**Kick-off: desk robot for the electronics club**

A youth electronics club wants a homemade hobby robot that drives about a desk, notices what stands in its way, backs off and turns. The tutor uses it to teach, so every working part must stay in plain view. We make the pieces. The members assemble it with hand tools, a pillar drill and soldering irons. Volume is two a year.

**What it must do**
- Run at 6 V from household cells, at 50 mm/s or more on half-used ones. One set lasts a one-hour lesson.
- Turn round within a 420 mm circle.
- Notice obstacles 70 mm tall or more across its full width: walls up to 45° from square, and legs 10 to 35 mm thick. Clear acrylic and matt black must work as well as wood.
- Push an obstacle with no more than 0.5 N before it reacts, so that a glass stays where it is.
- Cross the 1 mm steps between desks.
- Take a 10 N press of a hand from above without lasting bend.
- Have one off switch that cuts everything.

**What it must fit**
- The club's storage box: 190 mm wide, 220 mm long and 90 mm high inside.
- At most 250 g, so that a fall from a desk hurts nobody.
- The club's programmer, which takes 28-pin dual in-line chips with rows 7.62 mm apart. The chip must come out without soldering.

**Cost**
Bought parts and material: 50 euros a robot at most. The members' time is free.

**Our side**
We are a small sheet-metal and turning shop. Our brake can't close a channel that is deeper than it is wide, and we etch boards with copper on one side only. Two robots a year pay for no moulds or special tools.

# The design

**Turning in 420 mm**

The turning circle settles the drive. Take a steered front wheel 155 mm ahead of the axle with 40° of lock. The axle's middle then runs on a radius of 155/tan 40° = 185 mm, and a front corner 87 mm out and 179 mm ahead sweeps about 650 mm. That fails. Two separately driven wheels turn the robot about the middle of its axle, so only its longest reach counts.

Two wheels need a third support. I first think of a sliding dome under the nose. I expect about 215 g (2.1 N) with the centre of mass some 60 mm ahead of the axle, so the front carries about 0.9 N and the drive wheels 1.2 N. With a friction of 0.7 they push with 0.8 N. At a 1 mm step a dome of 5 mm radius with a friction of 0.3 needs 0.9 × tan(37° + 17°) = 1.2 N, and sticks. A free wheel of 15 mm radius needs 0.9 × tan 21° = 0.35 N. So the third wheel is a caster with 13 mm of trail, and it wears the same 30 × 11 mm toy tyre as the drive wheels.

**Feeling instead of seeing**

Infrared sensors lose clear acrylic and matt black, so the robot touches. One wide bumper bar would need guides, and those bind when it is pushed at one end. I put thin strips on the levers of light microswitches instead. Each switch trips at 0.16 N on a 16 mm lever, which is 2.6 N mm about its hinge.

Two strips point sideways, with tips 173 mm apart. Alone they leave a hole in the middle: a leg 5 mm off centre has 3.2 mm of lever and needs 0.8 N. So a third switch lies upside down on the right one, and its bent strip reaches across the nose. The least lever anywhere is now about 13 mm, where the right and middle strips cross. A leg there meets both, and 2 × 2.56/13.4 = 0.38 N trips them.

The strips are coppered spring steel, 4 mm wide. The middle one is 0.15 mm thick, with under a third of the lever's section modulus, so a snag bends the strip and spares the switch. The side ones are 82 mm long, because at 60 mm the tyres would stand 20 mm outside their tips. At 0.15 mm such a long strip would bend about 12 mm at the tip before tripping, so the side ones are 0.2 mm thick and bend 12 × (0.15/0.2)³ = 5 mm. They have half the lever's section modulus and snag harder. The lever is stainless and takes no solder, so a wire-end ferrule is crimped over both.

The nose stands 19.5 mm ahead of the switch plate, and 12.5 mm of that is left when the lever reaches its stop. At 92 mm/s this gives 0.14 s to halt. Beside the nose, out to the plate's ends, only about 1 mm is left, or 0.01 s, and a leg can meet the plate. The strips must stand further ahead there before release.

**An arch over the motors**

A flat plate lying on the motors would sit 21 mm above the desk, lower than the top of the caster's tyre. It would call for another, smaller wheel, and the cells under it would hang 8 mm off the desk. I bend a 12 × 1.5 mm strip of aluminium 5052 into an arch with its top at 46.5 mm. The caster fits under that height, and so does the cell holder, with 33.5 mm free below it.

A flat T of 1.5 mm 6061 runs forward from the arch as a spine. It carries the holder, the front of the board, the switches and the swivel. One bolt holds it, and two spring pins keep it square.

For the hand load, I put 10 N on the board's side edge above the axle. The nearer wheel takes 7.3 N, plus 0.6 N of the robot's weight. At the spacer hole, 53 mm inboard of the tyre's middle, the strip sees 7.9 × 53/3.2 mm³ = 130 MPa, and 5052-H32 yields near 190. The same press on the board's front edge puts about 70 MPa into the spine at its post hole, and 6061-T6 yields near 270.

**Motors for the price of toys**

Ready-made metal gearmotors would take a large bite out of 50 euros. A 9 g hobby servo is about the cheapest geared motor there is, and the members' time is free. They remove its board and end stop and solder two leads to the motor. The driver chip leaves 4.2 V on fresh cells and 3 V on half-used ones, so the wheels turn at 350 to 250° a second, or 92 to 65 mm/s. Even with a friction of 1, a tyre slips at 0.6 N × 15 mm = 0.009 N m. I count on 0.05 N m at stall on half-used cells, so the wheel slips first. The wheel overhangs the servo's plastic bearing by 11 mm. A hand press puts 7.9 N on it there, and whether the bearing holds has still to be worked out.

The servo's lugs face sideways and lie beyond a 12 mm strip. I run an M3 bolt up through the case and the arch's foot instead. A brass tube round the bolt takes the clamp, so the thin case isn't crushed. A spring pin 5 mm away stops the servo from turning. The foot serves as the drill jig for the emptied case.

Each drive rim is turned ABS, because its two drive pins are glued in. A steel disc lies between it and the servo's horn, and the horn screw clamps all three.

**The caster**

The fork is a U 30.5 mm deep and 16.5 mm wide. Our brake can't close that, so the blank is bent over a mandrel. An acetal hub in its tongue turns dry on a brass bush under the spine. The hub is 11 mm long on a 4.5 mm bore, so it can't cock.

The caster's rim is acetal and runs on an aluminium bush with a washer glued on each end. The wheel therefore goes into the fork as one unit.

**Cells, board and wires**

Four AA cells would add about 48 g and pass 250 g, so I take AAA. They hang in a bought holder that opens downward, and are changed with the robot turned over.

The board is 75 × 100 mm on two spacers and a post. Its front corners are cut off. Square ones would stand 37.5 mm from the middle, where the wheels' triangle reaches only 17 mm with the caster at its worst, and a press there would tip the robot. The cut starts 34 mm behind the front edge and leaves that edge 34 mm wide. It carries a socketed 28-pin controller, a socketed L293D driver and a 5 V regulator, with copper underneath only. A stalled motor draws 0.5 A, and the driver gives 0.6 A a channel. A self-resetting 1.2 A fuse sits on the holder's plus rivet. Behind it comes the toggle switch in the arch's left leg, which cuts everything. A transistor on the board blocks cells whose two leads are swapped. It isn't drawn, and neither is the step-up module that feeds the regulator. The module has a free field of 20 × 44 mm to the left of the controller, and must be bought to fit it.

The board's wires hang free in loops and end in push-on sleeves on ten pins, so the board lifts off without soldering.

**Order of assembly**

Arch, pins and spine come first, then holder and toggle. The switch plate follows with the swivel's nut in its slot, then the switches and the board. Servos and drive wheels go on next, then the fork, and last the third wheel, sleeves and cells. A servo comes off by one bolt, once its two leads are pulled off the board.

**Check against the brief**

- Box: met. 173 of 190 mm wide over the side strips, about 80 of 90 mm high over the wire loops, and 198 of 220 mm long with the caster swung ahead.
- Mass: 215 g by estimate, to be weighed.
- Speed: 65 mm/s on half-used cells by estimate, to be tested.
- One-hour lesson: 0.35 A running, to be tested.
- Turning circle: met. The feeler tips sweep 397 mm of the 420 mm allowed.
- Obstacle height: met. The highest strip ends 63 mm above the desk, below the 70 mm.
- Full width: not shown. The feeler tips stand 86.7 mm from the middle and the tyres' outer faces 85.5 mm, so the tips cover them by 1.2 mm on each side. Play at its screws can turn a switch by 4° and draw the tip in by 2 mm, so the strips must be longer or the switches set to a gauge. Whether a leg that only grazes a tip trips it is to be tested, and so is whether a snag on a side strip still spares the switch.
- Walls at 45°: the feeler tip leads the tyre by 116 mm, measured square to the wall. Tripping is to be tested.
- Legs of 10 to 35 mm: covered between the feeler tips, to be tested.
- Push: not met yet. 0.38 N trips the strips at their worst spot by calculation, to be tested, but a leg that meets the switch plate or a glass that meets the caster's tyre can get 0.8 N.
- 1 mm step: enough traction on paper, to be tested.
- 10 N press: met for the frame by the stresses above, open for the servos' bearings, missed for the feelers, which a hand can bend for good. The whole board lies inside the wheels' triangle. The switches have to stay outside it, so a press on them can still tip the robot on to a side strip. A guard would meet obstacles before the feelers do, so I ask the club: may a bent strip count as a spare part? The release waits for the answer.
- 6 V supply, off switch and chip: met, with four 1.5 V cells in series, the toggle in their plus lead and a 28-pin socket with 7.62 mm rows.
- Plain view: missed in part. There is no cover, but the motors and gears stay inside the servos' closed cases. Such servos are also sold in see-through cases and must be bought so, once a trial shows that the clear plastic can be drilled. The model still has black cases.
- Cost: not costed. The parts must be priced against the 50 euros before release. The converted servos, three equal tyres and stock fasteners serve it.

Two more weak spots remain. After backing up, the caster's tyre leads the nose by 4 mm until it swings round. It can then push a glass with 0.8 N, which misses the 0.5 N, so the controller's program must turn the robot on the spot before it drives ahead. The model's motion doesn't do so yet. The play at a servo's bolt also allows about 1.4° of toe, and with no encoders the robot won't hold a straight line.

design.py (build123d, millimetres) builds the pieces and their assembly, and ends with product, the parts list, where each made piece names the folder of its shop programs. Its other words: bodies: what moves as one, the first standing still; joins: how the copies of a body hold; joints: a tree, each at 0 in the pose drawn; holds_by: the pair that keeps a setting, or hand, or load; flexible: thin and springy; couples: gears, screws, belts and cables; rolls: how it runs on the floor; cables: drawn only; order: each copy with the way it comes from, and how far; show: about six seconds of the product at work; along: threaded on before the wire is fixed; yearly: how many are made in a year; spec: the ratings, loads, sizes and flows of such a product; drives: what moves each axis. Part 1 of 2:

FILE: design.py
"""Feeler robot: two converted micro servos under an aluminium arch, a caster, three feelers and one board.

x runs along the drive axle, y forward, z up; the origin is on the floor under the middle of the axle.
"""

import math

from build123d import *


# Wheels
TYRE_D, TYRE_W, TYRE_SHOULDER, TYRE_STRETCH = 30, 11, 1.2, 0.5
TREAD_BLOCKS, TREAD_DEPTH, TREAD_GAP = 20, 1.6, 2.3  # two rows, half a pitch apart
RIM_D, RIM_EDGE = 19, 0.5
GROOVE_D, GROOVE_W = 17.4, 2  # takes the tyre's inner rib
RIM_BORE, RIM_WEB = 8, 1.5
DISC_D, DISC_T = 20, 1.2
DISC_PIN_HOLE = 1.8  # clears the pins, which only the horn and the rim locate
PIN_D, PIN_L, PIN_HOLE, PIN_HOLE_DEPTH = 1.2, 5, 1.25, 3  # ISO 2338 pins that drive the rim
AXLE_Z = TYRE_D / 2

# Clearance holes
M2_HOLE, M3_HOLE, M3_CLOSE, M6_HOLE = 2.4, 3.4, 3.1, 6.6

# ISO 8752 spring pins, which clock the spine and the servos on the arch
DOWEL_D, DOWEL_L, DOWEL_WALL, DOWEL_TAPER, DOWEL_SLOT = 2, 4, 0.4, 0.35, 0.24

# Servo. Its z runs along the output from the rear cover, its x from the output to the motor.
SERVO_X = 47  # rear cover from the centre plane
SERVO_L, SERVO_W, SERVO_NOSE, SERVO_WALL = 23, 12, 6, 0.8
SERVO_SEAM, SERVO_DECK, SERVO_TOP, SERVO_COLLAR = 4, 14, 19, 22.2
COLLAR_D, PINION_CAP_D = 11.8, 5.8
LUG_SPAN, LUG_PITCH, LUG_Z, LUG_T, LUG_HOLE = 32, 28, 15.6, 1.6, 2
LEAD_WINDOW, LEAD_RIM, LEAD_RIM_H = (3.6, 3), 1, 0.4
SERVO_BOLT = (5, 10.2)  # x and z
SERVO_DOWEL, DOWEL_IN_CASE = (9.8, 12), 0.9
SERVO_TUBE_HOLE, SERVO_TUBE_PLAY, SERVO_TUBE_EDGE, SERVO_TUBE_ROOM = 4, 0.05, 0.1, 0.5
CASE_SCREW_D, CASE_SCREW_L, CASE_SCREW_INSET, CASE_SCREW_SEAT = 1.2, 16, 1.2, 1
SPLINE_D, SPLINE_TEETH, SPLINE_L, SPLINE_TOP = 4.8, 21, 2.6, 25  # micro servo spline, 21 teeth
HORN_D, HORN_H, HORN_T, HORN_HUB = 19.6, 3.9, 1.1, 6.7
HORN_HOLE, HORN_HOLE_R, HORN_HOLE_PITCH = 1.3, 7.4, 3.2
HORN_BLEND, HORN_RING_D, HORN_RING_W, HORN_RING_H = 1.8, 12.6, 0.8, 0.4
SERVO_MID = SERVO_L / 2 - SERVO_NOSE
HORN_Z = SPLINE_TOP - SPLINE_L
WHEEL_Z = HORN_Z + HORN_H  # the horn's outer face

# Gear train: module, pinion teeth, wheel teeth, and where the wheel starts and ends
STAGES = [(0.2, 10, 48, 14.3, 15.3), (0.2, 12, 48, 15.5, 16.5), (0.25, 10, 38, 16.7, 17.9), (0.3, 9, 31, 18.2, 20.8)]
PRESSURE_ANGLE, PROFILE_SHIFT, BACKLASH, GEAR_PLAY = 20, 0.45, 0.05, 0.05
GEAR_PIN_D, POT_SHAFT_D, MOTOR_SHAFT_D, PINION_GRIP = 1, 1.2, 1, 0.02
POT_D, POT_H, POT_SHAFT_TOP = 8.4, 3.4, 19.6
POT_FLAT = SERVO_BOLT[0] - SERVO_TUBE_HOLE / 2 - SERVO_TUBE_ROOM
MOTOR_D, MOTOR_FLATS, MOTOR_L, MOTOR_CAP, CAN_WALL = 10, 8, 12, 2, 0.4
MOTOR_TAG_Y, MOTOR_TAG_Z = 2.2, 0.7
GEAR_PIN_X = STAGES[3][0] * (STAGES[3][1] + STAGES[3][2]) / 2
MOTOR_X = GEAR_PIN_X + STAGES[0][0] * (STAGES[0][1] + STAGES[0][2]) / 2
MOTOR_Z = SERVO_DECK - SERVO_WALL - MOTOR_L
GEAR_ROOF = SERVO_COLLAR - 1

# Frame
SHEET, STRIP_W = 1.5, 12
ARCH_Y, ARCH_TOP, ARCH_SHOULDER, LEG_ANGLE, ARCH_BEND_R, FOOT_TIP = 6, 46.5, 35.5, 55, 4, 62.5
FOOT_Z = AXLE_Z + SERVO_W / 2
LEG_RISE = ARCH_TOP - SHEET - FOOT_Z
LEG_RUN = LEG_RISE / math.tan(math.radians(LEG_ANGLE))
FOOT_BOLTS, FOOT_DOWELS = [[(side * (SERVO_X + z), x) for side in (-1, 1)] for x, z in (SERVO_BOLT, SERVO_DOWEL)]
SPINE_W, SPINE_FLARE, SPINE_END, SPINE_CORNER, SPINE_DOWEL_AT = 20, 40, 159.5, 2, 4
SPINE_DOWELS = [(side * SPINE_DOWEL_AT, ARCH_Y + side * SPINE_DOWEL_AT) for side in (-1, 1)]
SPINE_TOP = ARCH_TOP + SHEET

# Toggle switch, subminiature, in the middle of the left leg
TOGGLE_D, TOGGLE_PITCH, TOGGLE_BUSH, TOGGLE_HOLE = 5, 0.5, 6.5, 5.2
TOGGLE_L, TOGGLE_W, TOGGLE_H = 7.8, 5.2, 7
TOGGLE_PIVOT, TOGGLE_LEVER, TOGGLE_THROW = 4.8, 10.5, 14
TOGGLE_NUT, TOGGLE_NUT_H, TOGGLE_PANEL = 7, 1.5, 2
TOGGLE_LUGS, TOGGLE_LUG_L = (-2.5, 0.5), 5.5
TOGGLE_AT = (-ARCH_SHOULDER - LEG_RUN / 2, ARCH_Y, FOOT_Z + (SHEET + LEG_RISE) / 2)

# Holder for four AAA cells (IEC R03)
HOLDER_L, HOLDER_W, HOLDER_H, HOLDER_WALL = 52, 47.5, 13, 1.5
HOLDER_NOTCH, HOLDER_NOTCH_FLOOR, HOLDER_NOTCH_DEPTH, HOLDER_TAPER = 23, 18.5, 4.2, 0.5
HOLDER_SLOT, HOLDER_SLOT_X, HOLDER_SLOT_Z = (1, 2.4), 23.3, 9.6
HOLDER_Y = ARCH_Y + STRIP_W / 2 + 1 + HOLDER_W / 2
CELL_D, CELL_L, CELL_PITCH, CELL_BED, CELL_LIP = 10.3, 44.3, 11.5, 10.6, 9.7
CELL_ROWS = [(k - 1.5) * CELL_PITCH for k in range(4)]
CELL_Z = HOLDER_WALL + CELL_D / 2
CONTACT_T, CONTACT_PIP, RIVET_D, RIVET_HEAD = 0.4, 0.6, 2, 0.6
CELL_PLUS = HOLDER_L / 2 - HOLDER_WALL - CONTACT_T - CONTACT_PIP
HOLDER_SCREWS, HOLDER_SEAT, HOLDER_WELL = (-CELL_PITCH, CELL_PITCH), 1.8, 4.8  # between the cells, and 0.8 clear of them
TERMINALS = {"plus": CELL_ROWS[0], "minus": CELL_ROWS[-1]}
FUSE_BODY, FUSE_TAB = (1, 12, 5), (0.15, 5, 4)  # thickness, length and width
FUSE_PITCH = FUSE_BODY[1] + FUSE_TAB[1]

# Board and its parts, in the robot's x and y
BOARD_W, BOARD_L, BOARD_T, BOARD_REAR, BOARD_HOLE = 75, 100, 1.6, 2, 3.2
BOARD_FRONT_W, BOARD_CUT_Y = 34, 68  # the front corners are cut back inside the wheels' triangle, however the caster stands
SPACER_D, SPACER_L, SPACER_X, SPACER_BORE = 6.5, 10, 27, 3.2
POST_D, POST_Y = 6, 96
BOARD_Z = ARCH_TOP + SPACER_L
BOARD_TOP = BOARD_Z + BOARD_T
POST_L = BOARD_Z - SPINE_TOP
BOARD_MOUNTS = [(-SPACER_X, ARCH_Y), (SPACER_X, ARCH_Y), (0, POST_Y)]
GRID, DIP_ROWS, DIP_HOLE, LEAD_BELOW = 2.54, 7.62, 0.8, 2  # JEDEC MS-001 dual in-line packages
SOCKET_H, CHIP_Z, CHIP_W, CHIP_H, CHIP_LEG, CHIP_LEG_IN = 4.6, 5.4, 6.6, 3.5, (0.25, 0.5), 2.5
SOCKET_CONTACT, SOCKET_NOTCH, TAIL_D, CHIP_SHOULDER, SOLDER_H = (1.2, 1.4, 3.6), (3, 1.2), 0.7, 1.4, 1.4
DRIVER_AT, DRIVER_PINS, CONTROLLER_AT, CONTROLLER_PINS, LAMP_AT = (0, 23), 16, (1, 49.5), 28, (28, 66)
CHIPS = [(Location(DRIVER_AT), DRIVER_PINS), (Location(CONTROLLER_AT, 90), CONTROLLER_PINS)]
REGULATOR_AT, REGULATOR_HOLE, REGULATOR_REACH, REGULATOR_TAB, LEG_HOLE = (-30, 16.5), 3.5, 16.66, 1.3, 1.1  # TO-220, lying
REGULATOR_LEGS = (-GRID, 0, GRID)
TO220_W, TO220_BODY, TO220_NECK, TO220_H, TO220_TAB_END, TO220_LEG_Z = 10.2, 9.2, 3.6, 4.5, 2.8, 2.6
SOLDER_PIN_D, SOLDER_PIN_H, SLEEVE_D, SLEEVE_Z, SLEEVE_L, SLEEVE_SLIT = 1.3, 8, 2, 1.5, 12.5, 0.2
SOLDER_PINS = {"plus": (-6, 7), "minus": (7.5, 7), "left red": (-9, 14), "left black": (-9, 21), "right red": (10, 14), "right black": (10, 21),
               "left": (-10, 63), "middle": (-5, 63), "right": (4, 63), "ground": (5, 70)}

# Caster
SWIVEL_Y, TRAIL, CASTER_TURN = 155, 13, -112
FORK_BEND_R, FORK_BELOW, FORK_CORNER = 1.5, 7, 1.5
TONGUE_W, TONGUE_HOLE, FORK_PLAY = 11, 8.1, 0.3
AXLE_WASHER_BORE, AXLE_WASHER_D, AXLE_WASHER_T, AXLE_WASHER_EDGE = 10.5, 20, 2, 0.7  # ISO 7090, chamfered
CASTER_RIM_W, CASTER_BORE, CASTER_LEAD_IN = 11.8, 12, 0.3
AXLE_BUSH_BORE, AXLE_PLAY, AXLE_FLOAT, SPIGOT_D, SPIGOT_L = 6.1, 0.15, 0.4, 10.4, 1.8
AXLE_JOURNAL_L = CASTER_RIM_W + AXLE_FLOAT
AXLE_BUSH_L = AXLE_JOURNAL_L + 2 * SPIGOT_L
FORK_GAP = AXLE_JOURNAL_L + 2 * AXLE_WASHER_T + FORK_PLAY  # the wheel slips in, and the nut then draws the legs against the washers
SWIVEL_HOLE, SWIVEL_FLANGE_D, SWIVEL_FLANGE_T, SWIVEL_FLOAT, SWIVEL_PLAY = 4.5, 7, 0.8, 0.1, 0.08
HUB_L, HUB_HEAD_D, HUB_HEAD_L, HUB_THREAD, HUB_PITCH, HUB_RUN_OUT, HUB_EDGE = 11, 10, 5.6, 8, 0.75, 1.2, 0.5
HUB_NECK_L, HUB_NUT, HUB_NUT_H = 2.6, 10, 2  # the neck passes between the switches' nuts

# Feelers: subminiature microswitches, 19.8 x 10.2 x 6.4, holes 9.5 apart
SWITCH_L, SWITCH_H, SWITCH_T, SWITCH_FOOT, SWITCH_PITCH, SWITCH_HOLE = 19.8, 10.2, 6.4, 2.9, 9.5, 2.35
SWITCH_HINGE, SWITCH_PLUNGER = (-8.6, 7.6), -2.5
SWITCH_LUGS, SWITCH_LUG_L, SWITCH_LUG_W = (-8, 0.8, 8), 6.4, 3.2
LEVER_L, LEVER_W, LEVER_T, LEVER_LIFT, LEVER_TRAVEL = 16, 3.6, 0.3, 12.5, 10.5
SIDE_SWITCH_AT = (10.4, 152)
MIDDLE_SWITCH_AT = (SIDE_SWITCH_AT[0] + SWITCH_PITCH, SIDE_SWITCH_AT[1])  # on top of the right one, with which it shares a screw
FEELER_L, FEELER_W, FEELER_T, FEELER_CORNER, FEELER_START = 82, 4, 0.2, 1, 5  # the side ones reach past the tyres
FERRULE_L, FERRULE_WALL, FERRULE_START = 12, 0.2, 9  # DIN 46228 A 4-12, pressed flat
NOSE_ROOT, NOSE_FLANK, NOSE_TAIL, NOSE_RISE, NOSE_TURN, NOSE_BEND_R, NOSE_T = 19, 19, 13, 35, -60, 0.8, 0.15  # the middle feeler
PLATE_T, PLATE_W, PLATE_BAR, NUT_SLOT = 3, 58, 13, (9, 5.7)
SWITCH_POST_D, SWITCH_POST_BORE = 4.5, 2.2
PLATE_Y, PLATE_TOP = SPINE_END - PLATE_BAR / 2, SPINE_TOP + PLATE_T
SWITCH_SCREWS = sorted({(round(x + side * SWITCH_PITCH / 2, 2), SIDE_SWITCH_AT[1]) for x in (-SIDE_SWITCH_AT[0], SIDE_SWITCH_AT[0], MIDDLE_SWITCH_AT[0]) for side in (-1, 1)})
SHORT_SCREWS, LONG_SCREWS = SWITCH_SCREWS[:3], SWITCH_SCREWS[3:]

# Standard parts by thread: across flats and height of nuts, diameter and height of cheese heads
NUTS = {2: (4, 1.6), 3: (5.5, 2.4), 6: (10, 5.2)}
CHEESE_HEADS = {1.2: (2.2, 0.8), 2: (3.8, 1.3), 3: (5.5, 2)}
PITCHES = {1.2: 0.25, 2: 0.4, 3: 0.5}
SUNK_HEAD = 2.24  # ISO 10642 head, in thread diameters
HUB_TOP = ARCH_TOP - SWIVEL_FLANGE_T - SWIVEL_FLOAT
FORK_TOP = HUB_TOP - HUB_HEAD_L
FORK_RISE = FORK_TOP - AXLE_Z
SWIVEL_BUSH_L = SWIVEL_FLANGE_T + HUB_L + 2 * SWIVEL_FLOAT

ON_BASE = (Align.CENTER, Align.CENTER, Align.MIN)
HANGING = (Align.CENTER, Align.CENTER, Align.MAX)


def polar(radius, degrees):
    return radius * math.cos(math.radians(degrees)), radius * math.sin(math.radians(degrees))


def bent_strip(middle, thickness, radius):
    """The edge view of a bent strip, from the corners of its middle line and its inner bend radius."""
    points = [Vector(*p) for p in middle]
    ways = [(b - a).normalized() for a, b in zip(points, points[1:])]
    corners = list(zip(points, [ways[0], *ways], [*ways, ways[-1]]))
    sides = {side: [p + Vector(-(a + b).Y, (a + b).X) * (side * thickness / 2 / (1 + a.dot(b))) for p, a, b in corners] for side in (1, -1)}
    with BuildSketch() as strip:
        with BuildLine():
            Polyline(*sides[-1], *sides[1][::-1], close=True)
        make_face()
        for side, line in sides.items():
            for corner, (_, a, b) in zip(line[1:-1], corners[1:-1]):
                fillet(strip.vertices().sort_by_distance(corner)[0], radius if a.cross(b).Z * side > 0 else radius + thickness)
    return strip.sketch


# Frame


# Upright holes: where, in the robot's x and y, the height of the face, and the drill
ARCH_HOLES = [*[((x, ARCH_Y), ARCH_TOP, M3_HOLE) for x in (-SPACER_X, 0, SPACER_X)], *[(at, FOOT_Z + SHEET, M3_CLOSE) for at in FOOT_BOLTS],
              *[(at, ARCH_TOP, DOWEL_D) for at in SPINE_DOWELS], *[(at, FOOT_Z + SHEET, DOWEL_D) for at in FOOT_DOWELS]]


def make_arch():
    """The strip that carries everything, standing at its height above the floor."""
    foot, top = FOOT_Z + SHEET / 2, ARCH_TOP - SHEET / 2
    half = [(ARCH_SHOULDER, top), (ARCH_SHOULDER + LEG_RUN, foot), (FOOT_TIP, foot)]
    edge_view = bent_strip([(-x, z) for x, z in half[::-1]] + half, SHEET, ARCH_BEND_R)
    with BuildPart() as arch:
        extrude(Plane.XZ * edge_view, amount=STRIP_W / 2, both=True)
        for (x, y), z, d in ARCH_HOLES:
            with Locations((x, y - ARCH_Y, z)):
                Hole(d / 2)
        with Locations(Location((TOGGLE_AT[0], 0, TOGGLE_AT[2]), (0, -LEG_ANGLE, 0))):
            Cylinder(TOGGLE_HOLE / 2, 2 * SHEET, mode=Mode.SUBTRACT)
    return arch.part


SPINE_HOLES = [((0, ARCH_Y), M3_HOLE), *[((0, HOLDER_Y + y), M2_HOLE) for y in HOLDER_SCREWS], ((0, POST_Y), M3_HOLE), ((0, SWIVEL_Y), M3_HOLE),
               *[(at, M2_HOLE) for at in SWITCH_SCREWS]]


def spine_outline():
    half = [(STRIP_W / 2, 0), (STRIP_W / 2, STRIP_W), (SPINE_W / 2, SPINE_FLARE), (SPINE_W / 2, PLATE_Y)]
    with BuildSketch() as outline:
        Polygon(*half, *[(-x, y) for x, y in half[::-1]], align=None)
        with Locations((0, PLATE_Y)):
            Rectangle(PLATE_W, PLATE_BAR)
        fillet(outline.vertices(), SPINE_CORNER)
        for at, d in SPINE_HOLES:
            with Locations(at):
                Circle(d / 2, mode=Mode.SUBTRACT)
    return outline.sketch


def make_spine():
    """Runs forward from the arch, where two pins clock it, and ends in a cross bar that lies behind the feelers' hinges"""
    outline = spine_outline()
    with BuildPart() as spine:
        extrude(outline, amount=SHEET)
        with Locations(*SPINE_DOWELS):
            Hole(DOWEL_D / 2)
    return spine.part


def make_switch_plate():
    """A bar of laminate about the swivel screw, whose nut it keeps from turning in a slot under the microswitches"""
    with BuildPart() as plate:
        with BuildSketch():
            with Locations((0, PLATE_Y - SWIVEL_Y)):
                RectangleRounded(PLATE_W, PLATE_BAR, SPINE_CORNER)
            SlotOverall(*NUT_SLOT, mode=Mode.SUBTRACT)
        extrude(amount=PLATE_T)
        with Locations(*[(x, y - SWIVEL_Y, PLATE_T) for x, y in SWITCH_SCREWS]):
            Hole(M2_HOLE / 2)
    return plate.part


def sleeve(outside, bore, length, edge):
    with BuildPart() as part:
        Cylinder(outside / 2, length, align=ON_BASE)
        chamfer(part.edges().filter_by(GeomType.CIRCLE), edge)
        Hole(bore / 2)
    return part.part


SLEEVE_EDGE = 0.2


def make_board_spacer():
    return sleeve(SPACER_D, SPACER_BORE, SPACER_L, SLEEVE_EDGE)


def make_front_post():
    return sleeve(POST_D, SPACER_BORE, POST_L, SLEEVE_EDGE)


def make_switch_post():
    """Stands beside the right microswitch, under the outer end of the middle one."""
    return sleeve(SWITCH_POST_D, SWITCH_POST_BORE, SWITCH_T, SLEEVE_EDGE)


def make_servo_tube():
    """Runs through both walls of a servo, from the bolt's head to the foot, and takes the bolt's clamp off the case"""
    return sleeve(SERVO_TUBE_HOLE - SERVO_TUBE_PLAY, M3_CLOSE, SERVO_W, SERVO_TUBE_EDGE)


# Board


def make_board():
    with BuildPart() as board:
        with BuildSketch():
            half = [(BOARD_W / 2, BOARD_REAR), (BOARD_W / 2, BOARD_CUT_Y), (BOARD_FRONT_W / 2, BOARD_REAR + BOARD_L)]
            Polygon(*half, *[(-x, y) for x, y in half[::-1]], align=None)
            with Locations(*BOARD_MOUNTS):
                Circle(BOARD_HOLE / 2, mode=Mode.SUBTRACT)
            with Locations(*SOLDER_PINS.values()):
                Circle(SOLDER_PIN_D / 2, mode=Mode.SUBTRACT)
            with Locations(REGULATOR_AT):
                Circle(REGULATOR_HOLE / 2, mode=Mode.SUBTRACT)
                with Locations(*[(REGULATOR_REACH, y) for y in REGULATOR_LEGS]):
                    Circle(LEG_HOLE / 2, mode=Mode.SUBTRACT)
            for place, pins in CHIPS:
                with Locations(place), Locations(*dip_places(pins)):
                    Circle(DIP_HOLE / 2, mode=Mode.SUBTRACT)
        extrude(amount=BOARD_T)
    return board.part


def dip_places(pins):
    """Where the legs of a package stand, each with its x pointing outward."""
    return [Location((side * DIP_ROWS / 2, (k - (pins / 2 - 1) / 2) * GRID), 90 - 90 * side) for side in (-1, 1) for k in range(pins // 2)]


def make_socket(pins):
    """The plastic frame of a chip socket, with a pocket for each contact."""
    with BuildPart() as socket:
        Box(DIP_ROWS + GRID, GRID * pins / 2, SOCKET_H, align=ON_BASE)
        with Locations((0, 0, SOCKET_H)):
            Box(DIP_ROWS - 1.5 * GRID, GRID * (pins / 2 - 1.5), SOCKET_H, align=HANGING, mode=Mode.SUBTRACT)
            Box(SOCKET_NOTCH[0], GRID * pins / 2, SOCKET_NOTCH[1], align=HANGING, mode=Mode.SUBTRACT)  # for levering the chip out
            with Locations(*dip_places(pins)):
                Box(*SOCKET_CONTACT, align=HANGING, mode=Mode.SUBTRACT)
                Hole(TAIL_D / 2)
    return socket.part


def make_socket_contact():
    """A sleeve that grips a chip's leg, with its tail through the board."""
    with BuildPart() as contact:
        with Locations((0, 0, SOCKET_H)):
            Box(*SOCKET_CONTACT, align=HANGING)
            Cylinder(TAIL_D / 2, SOCKET_H + BOARD_T + LEAD_BELOW, align=HANGING)
            Box(CHIP_LEG[0] - 0.02, CHIP_LEG[1] - 0.02, CHIP_LEG_IN + 0.2, align=HANGING, mode=Mode.SUBTRACT)
    return contact.part


def make_chip(pins):
    with BuildPart() as chip:
        with Locations((0, 0, CHIP_Z)):
            Box(CHIP_W, GRID * pins / 2 - 0.8, CHIP_H, align=ON_BASE)
        chamfer(chip.edges().filter_by(Plane.XY), 0.3)
        with Locations((0, GRID * pins / 4 - 0.4, CHIP_Z + CHIP_H)):
            Hole(0.9, 0.8)  # the mark at pin 1
    return chip.part


def make_chip_leg():
    shoulder = CHIP_Z + CHIP_H / 2
    with BuildPart() as leg:
        with Locations((0, 0, shoulder)):
            Box(CHIP_LEG[0], CHIP_SHOULDER, shoulder - SOCKET_H, align=HANGING)
            Box(*CHIP_LEG, shoulder - SOCKET_H + CHIP_LEG_IN, align=HANGING)
            Box((DIP_ROWS - CHIP_W) / 2, CHIP_SHOULDER, CHIP_LEG[0], align=(Align.MAX, Align.CENTER, Align.MAX))
    return leg.part


def make_solder_joints():
    """The cones of solder under the sockets, the regulator and the pins."""
    with BuildPart() as solder:
        with Locations(*[place * leg for place, pins in CHIPS for leg in dip_places(pins)]):
            Cone(DIP_HOLE / 2, DIP_HOLE + 0.1, SOLDER_H, align=HANGING)
            Cylinder(TAIL_D / 2, LEAD_BELOW, align=HANGING, mode=Mode.SUBTRACT)
        with Locations(*SOLDER_PINS.values(), *[(REGULATOR_AT[0] + REGULATOR_REACH, REGULATOR_AT[1] + y) for y in REGULATOR_LEGS]):
            Cone(SOLDER_PIN_D / 2 + 0.05, SOLDER_PIN_D - 0.1, SOLDER_H, align=HANGING)
            Cylinder(SOLDER_PIN_D / 2 - 0.02, LEAD_BELOW, align=HANGING, mode=Mode.SUBTRACT)
    return solder.part


def make_regulator():
    """The moulding of a TO-220, about the hole in its tab."""
    with BuildPart() as body:
        with Locations((TO220_NECK + TO220_BODY / 2, 0, REGULATOR_TAB)):
            Box(TO220_BODY, TO220_W, TO220_H - REGULATOR_TAB, align=ON_BASE)
        chamfer(body.edges().group_by(Axis.Z)[-1], 0.4)
    return body.part


def make_regulator_tab():
    with BuildPart() as tab:
        with Locations((-TO220_TAB_END, 0)):
            Box(TO220_TAB_END + TO220_NECK + TO220_BODY, TO220_W, REGULATOR_TAB, align=(Align.MIN, Align.CENTER, Align.MIN))
        Hole(REGULATOR_HOLE / 2)
    return tab.part


def make_regulator_leg():
    """Bent down through the board."""
    edge_view = bent_strip([(TO220_NECK + TO220_BODY, TO220_LEG_Z), (REGULATOR_REACH, TO220_LEG_Z), (REGULATOR_REACH, -BOARD_T - LEAD_BELOW)], 0.5, 0.6)
    with BuildPart() as leg:
        extrude(Plane.XZ * edge_view, amount=0.4, both=True)
    return leg.part


def make_solder_pin():
    with BuildPart() as pin:
        with Locations((0, 0, -BOARD_T - LEAD_BELOW)):
            Cylinder(SOLDER_PIN_D / 2 - 0.02, SOLDER_PIN_H + BOARD_T + LEAD_BELOW, align=ON_BASE)
        chamfer(pin.edges().filter_by(GeomType.CIRCLE), 0.3)
        Cylinder(SLEEVE_D / 2, SLEEVE_Z, align=ON_BASE)  # collar
    return pin.part


def make_pin_sleeve():
    """A slit push-on sleeve with a solder cup for its wire."""
    grip = SOLDER_PIN_H - SLEEVE_Z + 0.5
    with BuildPart() as shoe:
        Cylinder(SLEEVE_D / 2, grip + 0.5, align=ON_BASE)
        Cylinder(SLEEVE_D / 2 - 0.25, SLEEVE_L, align=ON_BASE)
        Cylinder(SOLDER_PIN_D / 2 - 0.03, grip, align=ON_BASE, mode=Mode.SUBTRACT)
        Box(SLEEVE_SLIT, SLEEVE_D, grip, align=(Align.CENTER, Align.MAX, Align.MIN), mode=Mode.SUBTRACT)
        with Locations((0, 0, SLEEVE_L)):
            Hole(0.45, 3)
    return shoe.part


# Wheels


def make_tyre():
    """A toy tyre with two staggered rows of blocks."""
    with BuildPart() as tyre:
        with BuildSketch(Plane.XZ) as section:
            with Locations((TYRE_D / 2, 0)):
                Rectangle((TYRE_D - RIM_D + TYRE_STRETCH) / 2, TYRE_W, align=(Align.MAX, Align.MIN))
            fillet(section.vertices().group_by(Axis.X)[-1], TYRE_SHOULDER)
            chamfer(section.vertices().group_by(Axis.X)[0], RIM_EDGE)
            with Locations(((GROOVE_D - TYRE_STRETCH) / 2, TYRE_W / 2)):
                Rectangle(RIM_D - GROOVE_D, GROOVE_W, align=(Align.MIN, Align.CENTER))  # inner rib
        revolve(axis=Axis.Z)
        for row in (0, 1):
            with BuildSketch(Plane.XY.offset(row * TYRE_W / 2)):
                with PolarLocations(TYRE_D / 2, TREAD_BLOCKS, start_angle=row * 180 / TREAD_BLOCKS):
                    Rectangle(2 * TREAD_DEPTH, TREAD_GAP)
            extrude(amount=TYRE_W / 2, mode=Mode.SUBTRACT)
    return tyre.part


def rim_blank(width):
    with BuildPart() as rim:
        Cylinder(RIM_D / 2, width, align=ON_BASE)
        chamfer(rim.edges().filter_by(GeomType.CIRCLE), RIM_EDGE)
        with BuildSketch(Plane.XZ):
            with Locations((GROOVE_D / 2, width / 2)):
                Rectangle(RIM_D - GROOVE_D, GROOVE_W, align=(Align.MIN, Align.CENTER))
        revolve(axis=Axis.Z, mode=Mode.SUBTRACT)
    return rim.part


DRIVE_PINS = [(-HORN_HOLE_R, 0), (HORN_HOLE_R, 0)]


def make_drive_rim():
    """A cup, open to the outside, whose web the horn screw clamps."""
    blank = rim_blank(TYRE_W)
    with BuildPart() as rim:
        add(blank)
        with Locations((0, 0, TYRE_W)):
            CounterBoreHole(M2_HOLE / 2, RIM_BORE / 2, TYRE_W - RIM_WEB)
        with Locations(*DRIVE_PINS):
            Cylinder(PIN_HOLE / 2, PIN_HOLE_DEPTH, align=ON_BASE, mode=Mode.SUBTRACT)
    return rim.part


def make_wheel_disc():
    """The steel disc between horn and tyre."""
    with BuildPart() as disc:
        with BuildSketch():
            Circle(DISC_D / 2)
            Circle(M2_HOLE / 2, mode=Mode.SUBTRACT)
            with Locations(*DRIVE_PINS):
                Circle(DISC_PIN_HOLE / 2, mode=Mode.SUBTRACT)
        extrude(amount=DISC_T)
    return disc.part


# Caster


def make_caster_rim():
    """Wider than its tyre, so that acetal runs against the washers and the rubber stays clear"""
    blank = rim_blank(CASTER_RIM_W)
    with BuildPart() as rim:
        add(blank)
        with Locations((0, 0, CASTER_RIM_W)):
            CounterSinkHole(CASTER_BORE / 2, CASTER_BORE / 2 + CASTER_LEAD_IN, counter_sink_angle=90)
    return rim.part


def make_fork():
    """A U of strip about the axle, with a tongue that reaches forward to the swivel."""
    leg, top = (FORK_GAP + SHEET) / 2, FORK_RISE - SHEET / 2
    edge_view = bent_strip([(-leg, -FORK_BELOW), (-leg, top), (leg, top), (leg, -FORK_BELOW)], SHEET, FORK_BEND_R)
    with BuildPart() as fork:
        extrude(Plane.XZ * edge_view, amount=STRIP_W / 2, both=True)
        fillet(fork.edges().filter_by(Axis.X).group_by(Axis.Z)[0], FORK_CORNER)
        with BuildSketch(Plane.XY.offset(FORK_RISE - SHEET)):  # tongue
            Rectangle(TONGUE_W, TRAIL, align=(Align.CENTER, Align.MIN))
            with Locations((0, TRAIL)):
                Circle(TONGUE_W / 2)
                Circle(TONGUE_HOLE / 2, mode=Mode.SUBTRACT)
        extrude(amount=SHEET)
        with Locations(Plane.YZ):
            Hole(M6_HOLE / 2)
    return fork.part


def make_axle_bush():
    """The rim runs on it, and a washer is glued on each spigot, so that the wheel goes into the fork as one unit"""
    with BuildPart() as bush:
        Cylinder(SPIGOT_D / 2, AXLE_BUSH_L, align=ON_BASE)
        with Locations((0, 0, SPIGOT_L)):
            Cylinder((CASTER_BORE - AXLE_PLAY) / 2, AXLE_JOURNAL_L, align=ON_BASE)
        ends = bush.edges().filter_by(GeomType.CIRCLE).sort_by(Axis.Z)
        chamfer([ends[0], ends[-1]], SLEEVE_EDGE)
        for face in (Plane.XY.offset(AXLE_BUSH_L), -Plane.XY):
            with Locations(face):
                CounterSinkHole(AXLE_BUSH_BORE / 2, AXLE_BUSH_BORE / 2 + CASTER_LEAD_IN, counter_sink_angle=90)
    return bush.part


def make_swivel_bush():
    """The swivel screw clamps it under the spine; the fork's hub turns on it, between its flange and the screw's head"""
    with BuildPart() as bush:
        Cylinder(SWIVEL_FLANGE_D / 2, SWIVEL_FLANGE_T, align=ON_BASE)
        Cylinder((SWIVEL_HOLE - SWIVEL_PLAY) / 2, SWIVEL_BUSH_L, align=ON_BASE)
        chamfer(bush.edges().group_by(Axis.Z)[-1], SLEEVE_EDGE)
        Hole(M3_CLOSE / 2)
    return bush.part


def make_fork_hub():
    """An acetal bearing that a nut holds in the fork's tongue. It is over twice as long as its bore, so that it can't cock, and runs dry"""
    with BuildPart() as hub:
        Cylinder(SWIVEL_FLANGE_D / 2, HUB_NECK_L, align=ON_BASE)
        chamfer(hub.edges().group_by(Axis.Z)[0], SLEEVE_EDGE)
        with Locations((0, 0, HUB_NECK_L)):
            Cylinder(HUB_HEAD_D / 2, HUB_HEAD_L - HUB_NECK_L, align=ON_BASE)
            Cylinder(HUB_THREAD / 2, HUB_L - HUB_NECK_L, align=ON_BASE)  # M8 x 0.75
        chamfer(hub.edges().group_by(Axis.Z)[-1], HUB_EDGE)
        with Locations(-Plane.XY):
            CounterSinkHole(SWIVEL_HOLE / 2, SWIVEL_HOLE / 2 + CASTER_LEAD_IN, counter_sink_angle=90)
    return hub.part


# Feelers. Each hinge lies behind another feeler: those of the side ones behind the middle one, and the middle one's behind the right one.


def make_side_feeler():
    """A whisker with a third of its lever's stiffness and half its strength.

    It trips the switch with 0.03 N at its tip. Pushed further, or caught from behind, it bends right round and slips off with 0.2 N.
    """
    with BuildPart() as feeler:
        with BuildSketch():
            RectangleRounded(FEELER_L, FEELER_W, FEELER_CORNER, align=(Align.MIN, Align.CENTER))
        extrude(amount=FEELER_T)
    return feeler.part


def make_middle_feeler():
    """A thinner strip. It reaches from the right across the whole nose, which stands further beside the hinge than ahead of it, so that a wall turns it"""
    root = Vector(NOSE_ROOT, NOSE_T / 2)
    nose = root + polar(NOSE_FLANK, NOSE_RISE)
    edge_view = bent_strip([(0, NOSE_T / 2), root, nose, nose + polar(NOSE_TAIL, NOSE_RISE + NOSE_TURN)], NOSE_T, NOSE_BEND_R)
    with BuildPart() as feeler:
        extrude(Plane.XZ * edge_view, amount=FEELER_W / 2, both=True)
    return feeler.part


def make_ferrule():
    """Crimped flat over a feeler and its lever, whose stainless steel takes no solder; drawn as crimped over a side feeler, about its root."""
    with BuildPart() as ferrule:
        with BuildSketch(Plane.YZ.offset(FERRULE_START - FEELER_START)):
            with Locations((0, (FEELER_T - LEVER_T) / 2)):
                RectangleRounded(FEELER_W + 2 * FERRULE_WALL, FEELER_T + LEVER_T + 2 * FERRULE_WALL, FERRULE_WALL)
        extrude(amount=FERRULE_L)
        Box(FEELER_L, FEELER_W, FEELER_T, align=(Align.MIN, Align.CENTER, Align.MIN), mode=Mode.SUBTRACT)
        Box(LEVER_L - FEELER_START, LEVER_W, LEVER_T, align=(Align.MIN, Align.CENTER, Align.MAX), mode=Mode.SUBTRACT)
    return ferrule.part


def make_switch_case():
    """Lies on a broad side, about the middle of its two holes."""
    top = SWITCH_H - SWITCH_FOOT
    with BuildPart() as case:
        with Locations((0, top - SWITCH_H / 2)):
            Box(SWITCH_L, SWITCH_H, SWITCH_T)
        chamfer(case.edges().filter_by(Axis.Z), 0.4)
        with GridLocations(SWITCH_PITCH, 0, 2, 1):
            Hole(SWITCH_HOLE / 2)
        with Locations((SWITCH_PLUNGER, top - 1.4)):
            Box(2.9, 2.8, 2.1, mode=Mode.SUBTRACT)  # the plunger's guide
        with Locations(SWITCH_HINGE):
            Cylinder(0.65, LEVER_W + 0.2, mode=Mode.SUBTRACT)  # the lever's hinge
    return case.part


def make_switch_lever():
    under = SWITCH_HINGE[1] + (SWITCH_PLUNGER - SWITCH_HINGE[0]) * math.tan(math.radians(LEVER_LIFT)) - 0.1
    foot = SWITCH_H - SWITCH_FOOT - 1
    with BuildPart() as lever:
        with Locations(Location(SWITCH_HINGE, LEVER_LIFT)):
            Cylinder(0.6, LEVER_W)  # rolled end
            Box(LEVER_L, LEVER_T, LEVER_W, align=(Align.MIN, Align.CENTER, Align.CENTER))
        with Locations((SWITCH_PLUNGER, (under + foot) / 2)):
            Cylinder(0.9, under - foot, rotation=(90, 0, 0))  # the plunger, which follows the lever
    return lever.part


def make_switch_lugs():
    with BuildPart() as lugs:
        with Locations(*[(x, -SWITCH_FOOT - SWITCH_LUG_L / 2) for x in SWITCH_LUGS]):
            Box(0.5, SWITCH_LUG_L, SWITCH_LUG_W)
            with Locations((0, -1)):
                Cylinder(0.8, 1, rotation=(0, 90, 0), mode=Mode.SUBTRACT)
    return lugs.part


# Servo. It is bought whole and reworked by its builder, and is drawn as reworked
#   1. Open it, take out the board, the gears, the motor and the potentiometer, and cut the stop off the output gear.
#   2. Clamp the empty middle shell square under its foot of the arch, which is the drill jig: drill 2 and 3.1, and open the 3.1 to 4.
#   3. File the flat on the dead potentiometer, solder two leads to the motor, and close the case.

CASE_SCREWS = [(SERVO_MID + a * (SERVO_L / 2 - CASE_SCREW_INSET), b * (SERVO_W / 2 - CASE_SCREW_INSET)) for a in (-1, 1) for b in (-1, 1)]


def servo_shell(low, high, room_low, room_high):
    """A length of the case, hollow between two heights, with a post for a screw in each corner."""
    with BuildPart() as shell:
        with BuildSketch(Plane.XY.offset(low)):
            with Locations((SERVO_MID, 0)):
                RectangleRounded(SERVO_L, SERVO_W, 0.6)
        extrude(amount=high - low)
        chamfer(shell.edges().filter_by(Plane.XY), 0.15)  # the seams
        with BuildSketch(Plane.XY.offset(room_low)):
            with Locations((SERVO_MID, 0)):
                Rectangle(SERVO_L - 2 * SERVO_WALL, SERVO_W - 2 * SERVO_WALL)
            with Locations(*CASE_SCREWS):
                Circle(CASE_SCREW_D - 0.05, mode=Mode.SUBTRACT)
        extrude(amount=room_high - room_low, mode=Mode.SUBTRACT)
    return shell.part


def make_servo_cover():
    shell = servo_shell(0, SERVO_SEAM, SERVO_WALL, SERVO_SEAM)
    with BuildPart() as cover:
        add(shell)
        with Locations((MOTOR_X, 0, SERVO_WALL)):
            Cylinder(3, MOTOR_Z - SERVO_WALL, align=ON_BASE)  # holds the motor in
        with Locations(*CASE_SCREWS):
            Box(2 * CASE_SCREW_INSET, 2 * CASE_SCREW_INSET, CASE_SCREW_SEAT, align=ON_BASE, mode=Mode.SUBTRACT)
            Hole(CASE_SCREW_D / 2 + 0.05)
        with Locations((SERVO_MID, 0)):
            Cylinder(1, 0.3, align=ON_BASE, mode=Mode.SUBTRACT)  # gate dimple
    return cover.part


def make_servo_body():
    """The middle shell: motor and potentiometer hang under its deck, and the bolt's tube passes between them, 0.5 or more from each."""
    under = SERVO_DECK - SERVO_WALL
    shell = servo_shell(SERVO_SEAM, SERVO_DECK, SERVO_SEAM, under)
    with BuildPart() as body:
        add(shell)
        with Locations((0, 0, under)):  # the potentiometer's pocket
            Cylinder(POT_D / 2 + SERVO_WALL, POT_H, align=HANGING)
            Cylinder(POT_D / 2, POT_H, align=HANGING, mode=Mode.SUBTRACT)
        with Locations((GEAR_PIN_X, 0, under)):
            Cylinder(1.2, 0.5, align=HANGING)
            Cylinder(GEAR_PIN_D / 2, SERVO_WALL, align=ON_BASE, mode=Mode.SUBTRACT)
        Hole(POT_SHAFT_D / 2)
        with Locations((MOTOR_X, 0)):
            Hole(2)
        with Locations(*CASE_SCREWS):
            Hole(CASE_SCREW_D / 2 + 0.05)
        with Locations((-SERVO_NOSE, 0, SERVO_SEAM)):
            Box(2 * LEAD_RIM_H, LEAD_WINDOW[0] + 2 * LEAD_RIM, LEAD_WINDOW[1] + LEAD_RIM, align=ON_BASE)  # the rim round the leads' window
            Box(3 * SERVO_WALL, *LEAD_WINDOW, align=ON_BASE, mode=Mode.SUBTRACT)
        with Locations(Location((SERVO_BOLT[0], 0, SERVO_BOLT[1]), (90, 0, 0))):
            Hole(SERVO_TUBE_HOLE / 2)
        with Locations(Location((SERVO_DOWEL[0], 0, SERVO_DOWEL[1]), (90, 0, 0))):  # for the foot's pin, drilled right through
            Hole(DOWEL_D / 2)
    return body.part


def make_servo_top():
    """The gear cover, with its lugs and the collar in which the output runs."""
    shell = servo_shell(SERVO_DECK, SERVO_TOP, SERVO_DECK, SERVO_TOP - SERVO_WALL)
    with BuildPart() as top:
        add(shell)
        with BuildSketch(Plane.XY.offset(SERVO_TOP)):
            Circle(COLLAR_D / 2 - 0.1)
            with Locations((GEAR_PIN_X, 0)):
                Circle(PINION_CAP_D / 2)
        extrude(amount=SERVO_COLLAR - SERVO_TOP)
        fillet(top.edges().group_by(Axis.Z)[-1], 0.8)
        with BuildSketch(Plane.XY.offset(LUG_Z)):
            with Locations((SERVO_MID, 0)):
                RectangleRounded(LUG_SPAN, SERVO_W, 1)
                Rectangle(SERVO_L - 2 * SERVO_WALL, SERVO_W - 2 * SERVO_WALL, mode=Mode.SUBTRACT)
                with GridLocations(LUG_PITCH, 0, 2, 1):
                    Circle(LUG_HOLE / 2, mode=Mode.SUBTRACT)
                with GridLocations(LUG_SPAN, 0, 2, 1):
                    Rectangle(LUG_SPAN - LUG_PITCH, LUG_HOLE / 2, mode=Mode.SUBTRACT)
        extrude(amount=LUG_T)
        with BuildSketch(Plane.XY.offset(GEAR_ROOF)):
            Circle(COLLAR_D / 2 - SERVO_WALL)
            with Locations((GEAR_PIN_X, 0)):
                Circle(PINION_CAP_D / 2 - SERVO_WALL)
        extrude(amount=SERVO_DECK - GEAR_ROOF, mode=Mode.SUBTRACT)
        Hole(SPLINE_D / 2 + GEAR_PLAY)
        with Locations((GEAR_PIN_X, 0, GEAR_ROOF)):
            Cylinder(GEAR_PIN_D / 2, 0.6, align=ON_BASE, mode=Mode.SUBTRACT)
        with Locations(*[(x, y, SERVO_DECK) for x, y in CASE_SCREWS]):
            Cylinder(CASE_SCREW_D / 2, 4, align=ON_BASE, mode=Mode.SUBTRACT)
    return top.part


def gear_outline(module, teeth, shift, tooth_at):
    """Involute teeth, each flank one arc; a tooth points along the angle tooth_at."""
    angle, pitch = math.radians(PRESSURE_ANGLE), module * teeth / 2
    base, root, tip = pitch * math.cos(angle), pitch - module * (1.25 - shift), pitch + module * (0.9 + shift)
    foot = max(base, root)

    def half(radius):
        roll = math.acos(min(base / radius, 1))
        return math.degrees((math.pi / 2 + 2 * shift * math.tan(angle) - BACKLASH / 2 / module) / teeth + math.tan(angle) - angle - math.tan(roll) + roll)

    with BuildSketch() as outline:
        with BuildLine():
            for k in range(teeth):
                at, step = tooth_at + k * 360 / teeth, 360 / teeth
                for side in (-1, 1):
                    ThreePointArc(*[polar(r, at + side * half(r)) for r in (foot, (foot + tip) / 2, tip)])
                    if root < foot:
                        Line(polar(root, at + side * half(foot)), polar(foot, at + side * half(foot)))
                Line(polar(tip, at - half(tip)), polar(tip, at + half(tip)))
                Line(polar(root, at + half(foot)), polar(root, at + step - half(foot)))
        make_face()
    return outline.sketch


def pinion_outline(stage, toward):
    return gear_outline(STAGES[stage][0], STAGES[stage][1], PROFILE_SHIFT, toward)


def wheel_outline(stage, toward):
    return gear_outline(STAGES[stage][0], STAGES[stage][2], -PROFILE_SHIFT, toward + 180 / STAGES[stage][2])


def compound_gear(stage, toward_driver, toward_driven, top, shaft, hub=0):
    """The wheel of one stage and the pinion of the next, loose on a shaft"""
    low, high = STAGES[stage][3:]
    wheel, pinion = wheel_outline(stage, toward_driver), pinion_outline(stage + 1, toward_driven)
    with BuildPart() as gear:
        extrude(Plane.XY.offset(low) * wheel, amount=high - low, dir=(0, 0, 1))
        extrude(Plane.XY.offset(high) * pinion, amount=top - GEAR_PLAY - high, dir=(0, 0, 1))
        if hub:
            with Locations((0, 0, low)):
                Cylinder(hub / 2, low - SERVO_DECK - GEAR_PLAY, align=HANGING)
        with Locations((0, 0, top)):
            Hole((shaft + GEAR_PLAY) / 2)
    return gear.part


def make_first_gear():
    return compound_gear(0, 0, 180, STAGES[2][3], GEAR_PIN_D, hub=2.4)


def make_second_gear():
    return compound_gear(1, 0, 0, STAGES[3][3], POT_SHAFT_D, hub=1.9)


def make_third_gear():
    return compound_gear(2, 180, 180, GEAR_ROOF, GEAR_PIN_D)


def spline_outline():
    with BuildSketch() as outline:
        Polygon(*[polar(SPLINE_D / 2 - 0.3 * (k % 2), k * 180 / SPLINE_TEETH) for k in range(2 * SPLINE_TEETH)], align=None)
    return outline.sketch


HORN_THREAD_L = 4.8


def make_output_gear():
    """The last wheel and the splined shaft; its stop lug is cut away"""
    low, high = STAGES[3][3:]
    wheel, spline = wheel_outline(3, 0), spline_outline()
    with BuildPart() as gear:
        extrude(Plane.XY.offset(low) * wheel, amount=high - low, dir=(0, 0, 1))
        with Locations((0, 0, high)):
            Cylinder(3, GEAR_ROOF - GEAR_PLAY - high, align=ON_BASE)  # thrust shoulder
            Cylinder(SPLINE_D / 2, HORN_Z - high, align=ON_BASE)
        extrude(Plane.XY.offset(HORN_Z) * spline, amount=SPLINE_L)
        with Locations((0, 0, POT_SHAFT_TOP + 0.2)):
            Hole((POT_SHAFT_D + GEAR_PLAY) / 2, POT_SHAFT_TOP)
        with Locations((0, 0, SPLINE_TOP)):
            Cylinder(2 / 2, HORN_THREAD_L, align=HANGING, mode=Mode.SUBTRACT)  # M2
    return gear.part


def make_gear_pin():
    with BuildPart() as pin:
        with Locations((0, 0, SERVO_DECK - SERVO_WALL)):
            Cylinder(GEAR_PIN_D / 2, GEAR_ROOF + 0.6 - SERVO_DECK + SERVO_WALL, align=ON_BASE)
    return pin.part


def make_potentiometer():
    """Disconnected, and kept because two gears ride on its shaft"""
    under = SERVO_DECK - SERVO_WALL
    with BuildPart() as pot:
        with Locations((0, 0, under)):
            Cylinder(POT_D / 2, POT_H, align=HANGING)
            Cylinder(POT_SHAFT_D / 2, POT_SHAFT_TOP - under, align=ON_BASE)
        with Locations((POT_FLAT, 0, under)):
            Box(POT_D, POT_D, POT_H, align=(Align.MIN, Align.CENTER, Align.MAX), mode=Mode.SUBTRACT)  # filed, to clear the bolt's tube
        with Locations((-2.5, 0, under - POT_H)):
            with GridLocations(0, 2, 1, 3):
                Box(0.3, 0.8, 1.2, align=HANGING)  # clipped legs
    return pot.part


def motor_outline(inset=0):
    with BuildSketch() as outline:
        Circle(MOTOR_D / 2 - inset)
        Rectangle(MOTOR_FLATS - 2 * inset, MOTOR_D, mode=Mode.INTERSECT)
    return outline.sketch


def make_motor_can():
    """A flat-sided can with its two magnets and its front bearing"""
    outline, mouth = motor_outline(), motor_outline(CAN_WALL)
    with BuildPart() as can:
        extrude(Plane.XY.offset(MOTOR_CAP / 2) * outline, amount=MOTOR_L - MOTOR_CAP / 2)
        extrude(mouth, amount=MOTOR_CAP, mode=Mode.SUBTRACT)
        Cylinder(3.4, MOTOR_L - 0.5, align=ON_BASE, mode=Mode.SUBTRACT)
        with Locations((0, 0, MOTOR_L)):
            Cylinder(2, SERVO_WALL, align=ON_BASE)
        Hole((MOTOR_SHAFT_D + GEAR_PLAY) / 2)
    return can.part


def make_motor_cap():
    """The brush cap with the rear bearing and two solder tags"""
    outline, plug = motor_outline(), motor_outline(CAN_WALL)
    with BuildPart() as cap:
        extrude(outline, amount=MOTOR_CAP / 2)
        extrude(plug, amount=MOTOR_CAP)
        with Locations((0, 0, MOTOR_CAP)):
            CounterBoreHole((MOTOR_SHAFT_D + GEAR_PLAY) / 2, 1.5, MOTOR_CAP / 2)
        with Locations(*[(-MOTOR_FLATS / 2, side * MOTOR_TAG_Y, MOTOR_TAG_Z) for side in (-1, 1)]):
            Box(3, 0.9, 0.3)
    return cap.part


def make_motor_rotor():
    """A three-pole armature with its commutator and shaft"""
    with BuildPart() as rotor:
        with BuildSketch(Plane.XY.offset(MOTOR_CAP + 1.5)):
            Circle(3.2)
            with PolarLocations(2.6, 3):
                Rectangle(2.4, 0.9, mode=Mode.SUBTRACT)
        extrude(amount=MOTOR_L - MOTOR_CAP - 3)
        with Locations((0, 0, MOTOR_CAP / 2 + GEAR_PLAY)):
            Cylinder(1, MOTOR_L - 0.5 - MOTOR_CAP / 2 - 2 * GEAR_PLAY, align=ON_BASE)
        with Locations((0, 0, 0.2)):
            Cylinder(MOTOR_SHAFT_D / 2, STAGES[0][4] - MOTOR_Z - 0.2, align=ON_BASE)
    return rotor.part


def make_motor_pinion():
    low, high = STAGES[0][3:]
    outline = pinion_outline(0, 180)
    with BuildPart() as pinion:
        extrude(Plane.XY.offset(low - 0.1) * outline, amount=high - low + 0.1, dir=(0, 0, 1))
        with Locations((0, 0, high)):
            Hole((MOTOR_SHAFT_D - PINION_GRIP) / 2)
    return pinion.part


def make_horn():
    """The round horn: a blended hub, a stiffening ring, and twelve holes in four groups of three."""
    spline = spline_outline()
    with BuildPart() as horn:
        Cylinder(HORN_HUB / 2, HORN_H, align=ON_BASE)
        with BuildSketch(Plane.XY.offset(HORN_H - HORN_T)):
            Circle(HORN_D / 2)
            with PolarLocations(HORN_HOLE_R, 4):
                with GridLocations(0, HORN_HOLE_PITCH, 1, 3):
                    Circle(HORN_HOLE / 2, mode=Mode.SUBTRACT)
        extrude(amount=HORN_T)
        fillet(horn.edges().filter_by(GeomType.CIRCLE).group_by(Axis.Z)[1].filter_by(lambda edge: math.isclose(edge.radius, HORN_HUB / 2)), HORN_BLEND)
        with BuildSketch(Plane.XY.offset(HORN_H - HORN_T)):
            Circle(HORN_RING_D / 2)
            Circle(HORN_RING_D / 2 - HORN_RING_W, mode=Mode.SUBTRACT)
        extrude(amount=-HORN_RING_H)
        extrude(spline, amount=SPLINE_L, mode=Mode.SUBTRACT)
        Hole(2.1 / 2)
    return horn.part


# Toggle switch: the case's top lies at z = 0, and the lever swings along x


def make_toggle_bush():
    """The threaded bush on the steel band that holds the case."""
    with BuildPart() as bush:
        Box(TOGGLE_L - 2.6, TOGGLE_W + 0.6, TOGGLE_H - 1.5, align=HANGING)
        Box(TOGGLE_L, TOGGLE_W + 0.6, 0.4, align=HANGING)
        with Locations((0, 0, -0.4)):
            Box(TOGGLE_L, TOGGLE_W, TOGGLE_H, align=HANGING, mode=Mode.SUBTRACT)
        Cylinder(TOGGLE_D / 2, TOGGLE_BUSH, align=ON_BASE)
        chamfer(bush.edges().group_by(Axis.Z)[-1], 0.3)
        with Locations((0, 0, TOGGLE_PIVOT - 1.6)):
            Cylinder(1.6, TOGGLE_BUSH, align=ON_BASE, mode=Mode.SUBTRACT)
    return bush.part


def make_toggle_case():
    with BuildPart() as case:
        with Locations((0, 0, -0.4)):
            Box(TOGGLE_L, TOGGLE_W, TOGGLE_H - 0.4, align=HANGING)
        chamfer(case.edges().group_by(Axis.Z)[0], 0.3)
    return case.part

def make_toggle_lugs():
    with BuildPart() as lugs:
        with Locations(*[(x, 0, -TOGGLE_H - TOGGLE_LUG_L / 2) for x in TOGGLE_LUGS]):
            Box(1.6, 0.5, TOGGLE_LUG_L)
            with Locations((0, 0, -0.8)):
                Box(0.7, 1, 2, mode=Mode.SUBTRACT)
    return lugs.part


def make_toggle_lever():
    with BuildPart() as lever:
        Cone(1, 1.15, TOGGLE_LEVER, align=ON_BASE)
        fillet(lever.edges().group_by(Axis.Z)[-1], 0.6)
        Sphere(1.55)
    return lever.part


# Battery


def make_holder():
    """An open tray whose lips close a little over the cells."""
    inside = HOLDER_L - 2 * HOLDER_WALL
    with BuildPart() as tray:
        Box(HOLDER_L, HOLDER_W, HOLDER_H, align=ON_BASE)
        fillet(tray.edges().filter_by(Axis.Z), 0.8)
        with BuildSketch(Plane.YZ):
            with Locations(*[(y, CELL_Z + (CELL_BED - CELL_D) / 2) for y in CELL_ROWS]):
                Circle(CELL_BED / 2)
                Rectangle(CELL_LIP, HOLDER_H, align=(Align.CENTER, Align.MIN))
            with Locations((0, HOLDER_H)):
                Rectangle(HOLDER_W, 1, mode=Mode.ADD)
        extrude(amount=inside / 2, both=True, mode=Mode.SUBTRACT)
        with Locations(*[(side * (inside / 2 - 2), 0, HOLDER_WALL) for side in (-1, 1)]):
            Box(4, HOLDER_W - 3, HOLDER_H, align=ON_BASE, mode=Mode.SUBTRACT)  # room for the contacts
        with BuildSketch(Plane.XZ):  # finger notch
            low = HOLDER_H - HOLDER_NOTCH_DEPTH
            Polygon((-HOLDER_NOTCH_FLOOR / 2, low), (HOLDER_NOTCH_FLOOR / 2, low), (HOLDER_NOTCH / 2, HOLDER_H), (-HOLDER_NOTCH / 2, HOLDER_H), align=None)
        extrude(amount=HOLDER_W, both=True, mode=Mode.SUBTRACT)
        with BuildSketch(Plane.YZ):  # the long walls thin toward their lips
            with Locations((HOLDER_W / 2, HOLDER_H)):
                Polygon((0, 0), (-HOLDER_TAPER, 0), (0, -HOLDER_NOTCH_DEPTH), align=None)
            mirror(about=Plane.YZ)
        extrude(amount=HOLDER_L, both=True, mode=Mode.SUBTRACT)
        with Locations(*[(side * HOLDER_SLOT_X, 0, HOLDER_SLOT_Z) for side in (-1, 1)]):
            Box(HOLDER_SLOT[0], HOLDER_W, HOLDER_SLOT[1], mode=Mode.SUBTRACT)  # slots at the contacts
        with Locations(*[(0, y, HOLDER_SEAT) for y in HOLDER_SCREWS]):
            Cylinder(HOLDER_WELL / 2, HOLDER_H, align=ON_BASE, mode=Mode.SUBTRACT)  # moulded wells in the ribs
            CounterSinkHole(M2_HOLE / 2, SUNK_HEAD * 2 / 2, counter_sink_angle=90)
        with Locations(*[Location((HOLDER_L / 2, y, CELL_Z), (0, 90, 0)) for y in TERMINALS.values()]):
            Hole(RIVET_D / 2, HOLDER_WALL)
    return tray.part


def cell_way(row):
    """Which way a cell's plus points: every other cell is turned round."""
    return 1 if row % 2 == 0 else -1


def make_holder_contacts():
    """A pip for each plus and a spring for each minus, linked in series, with two rivets for the leads."""
    wall = HOLDER_L / 2 - HOLDER_WALL - CONTACT_T
    free = wall + CELL_PLUS - CELL_L + 0.2
    coil = Helix(pitch=free / 3, height=free - 0.3, radius=3.2, cone_angle=-18)
    with BuildPart() as spring:
        with BuildSketch(Plane(coil @ 0, z_dir=coil % 0)):
            Circle(0.3)
        sweep(path=coil, is_frenet=True)
    plates = [(1, CELL_ROWS[0], 0), (-1, -CELL_PITCH, CELL_PITCH), (1, 0, CELL_PITCH), (-1, CELL_PITCH, CELL_PITCH), (1, CELL_ROWS[3], 0)]
    with BuildPart() as contacts:
        for side, y, link in plates:
            with Locations((side * (wall + CONTACT_T / 2), y, CELL_Z)):
                Box(CONTACT_T, 8 + link, 8)
        with Locations(*[Location((HOLDER_L / 2, y, CELL_Z), (0, 90, 0)) for y in TERMINALS.values()]):
            Cylinder(RIVET_D / 2, HOLDER_WALL, align=HANGING)
            Cylinder(RIVET_D - 0.4, RIVET_HEAD, align=ON_BASE)
        for row, y in enumerate(CELL_ROWS):
            way = cell_way(row)
            with Locations((way * (wall - CONTACT_PIP / 2), y, CELL_Z)):
                Cylinder(1.6, CONTACT_PIP, rotation=(0, 90, 0))
            with Locations(Location((-way * (wall + 0.05), y, CELL_Z), (0, 90 * way, 0))):
                add(spring.part)
    return contacts.part


def make_fuse():
    """A self-resetting strap, about the tab that is soldered on the holder's plus rivet; the yellow lead leaves from the other tab"""
    with BuildPart() as fuse:
        with Locations((FUSE_TAB[0] / 2, FUSE_PITCH / 2)):
            Box(*FUSE_BODY)
            with GridLocations(0, FUSE_PITCH, 1, 2):
                Box(*FUSE_TAB)
    return fuse.part


def make_cell():
    with BuildPart() as cell:
        Cylinder(CELL_D / 2, CELL_L - 1.2, align=ON_BASE)
        fillet(cell.edges().filter_by(GeomType.CIRCLE), 0.4)
        Cylinder(3.7 / 2, CELL_L, align=ON_BASE)
    return cell.part


# Standard parts


def hexagon(flats, height):
    with BuildPart() as prism:
        Cylinder(flats / math.sqrt(3) + 0.01, height, align=ON_BASE)
        chamfer(prism.edges().filter_by(GeomType.CIRCLE), flats / 16)
        with BuildSketch():
            RegularPolygon(flats / 2, 6, major_radius=False)
        extrude(amount=height, mode=Mode.INTERSECT)
    return prism.part


def make_nut(d, flats=None, height=None):
    """ISO 4032, unless its sizes are given."""
    blank = hexagon(flats or NUTS[d][0], height or NUTS[d][1])
    with BuildPart() as nut:
        add(blank)
        Hole(d / 2)
    return nut.part


def make_cheese_screw(d, length):
    """ISO 1207."""
    head, high = CHEESE_HEADS[d]
    with BuildPart() as screw:
        Cylinder(head / 2, high, align=ON_BASE)
        fillet(screw.edges().group_by(Axis.Z)[-1], d / 10)
        Cylinder(d / 2, length, align=HANGING)
        chamfer(screw.edges().group_by(Axis.Z)[0], d / 10)
        with Locations((0, 0, high)):
            Box(head, d / 4, high * 0.9, mode=Mode.SUBTRACT)
    return screw.part


def make_sunk_screw(d, length):
    """ISO 10642."""
    with BuildPart() as screw:
        Cylinder(d / 2, length, align=HANGING)
        chamfer(screw.edges().group_by(Axis.Z)[0], d / 10)
        Cone(d / 2, SUNK_HEAD * d / 2, (SUNK_HEAD - 1) * d / 2, align=HANGING)
        with BuildSketch():
            RegularPolygon(0.32 * d, 6, major_radius=False)
        extrude(amount=-0.45 * d, mode=Mode.SUBTRACT)
    return screw.part


def make_axle_bolt():
    """ISO 4017 M6 x 25."""
    head = hexagon(NUTS[6][0], 4)
    with BuildPart() as bolt:
        add(head)
        Cylinder(6 / 2, 25, align=HANGING)
        chamfer(bolt.edges().group_by(Axis.Z)[0], 0.6)
    return bolt.part
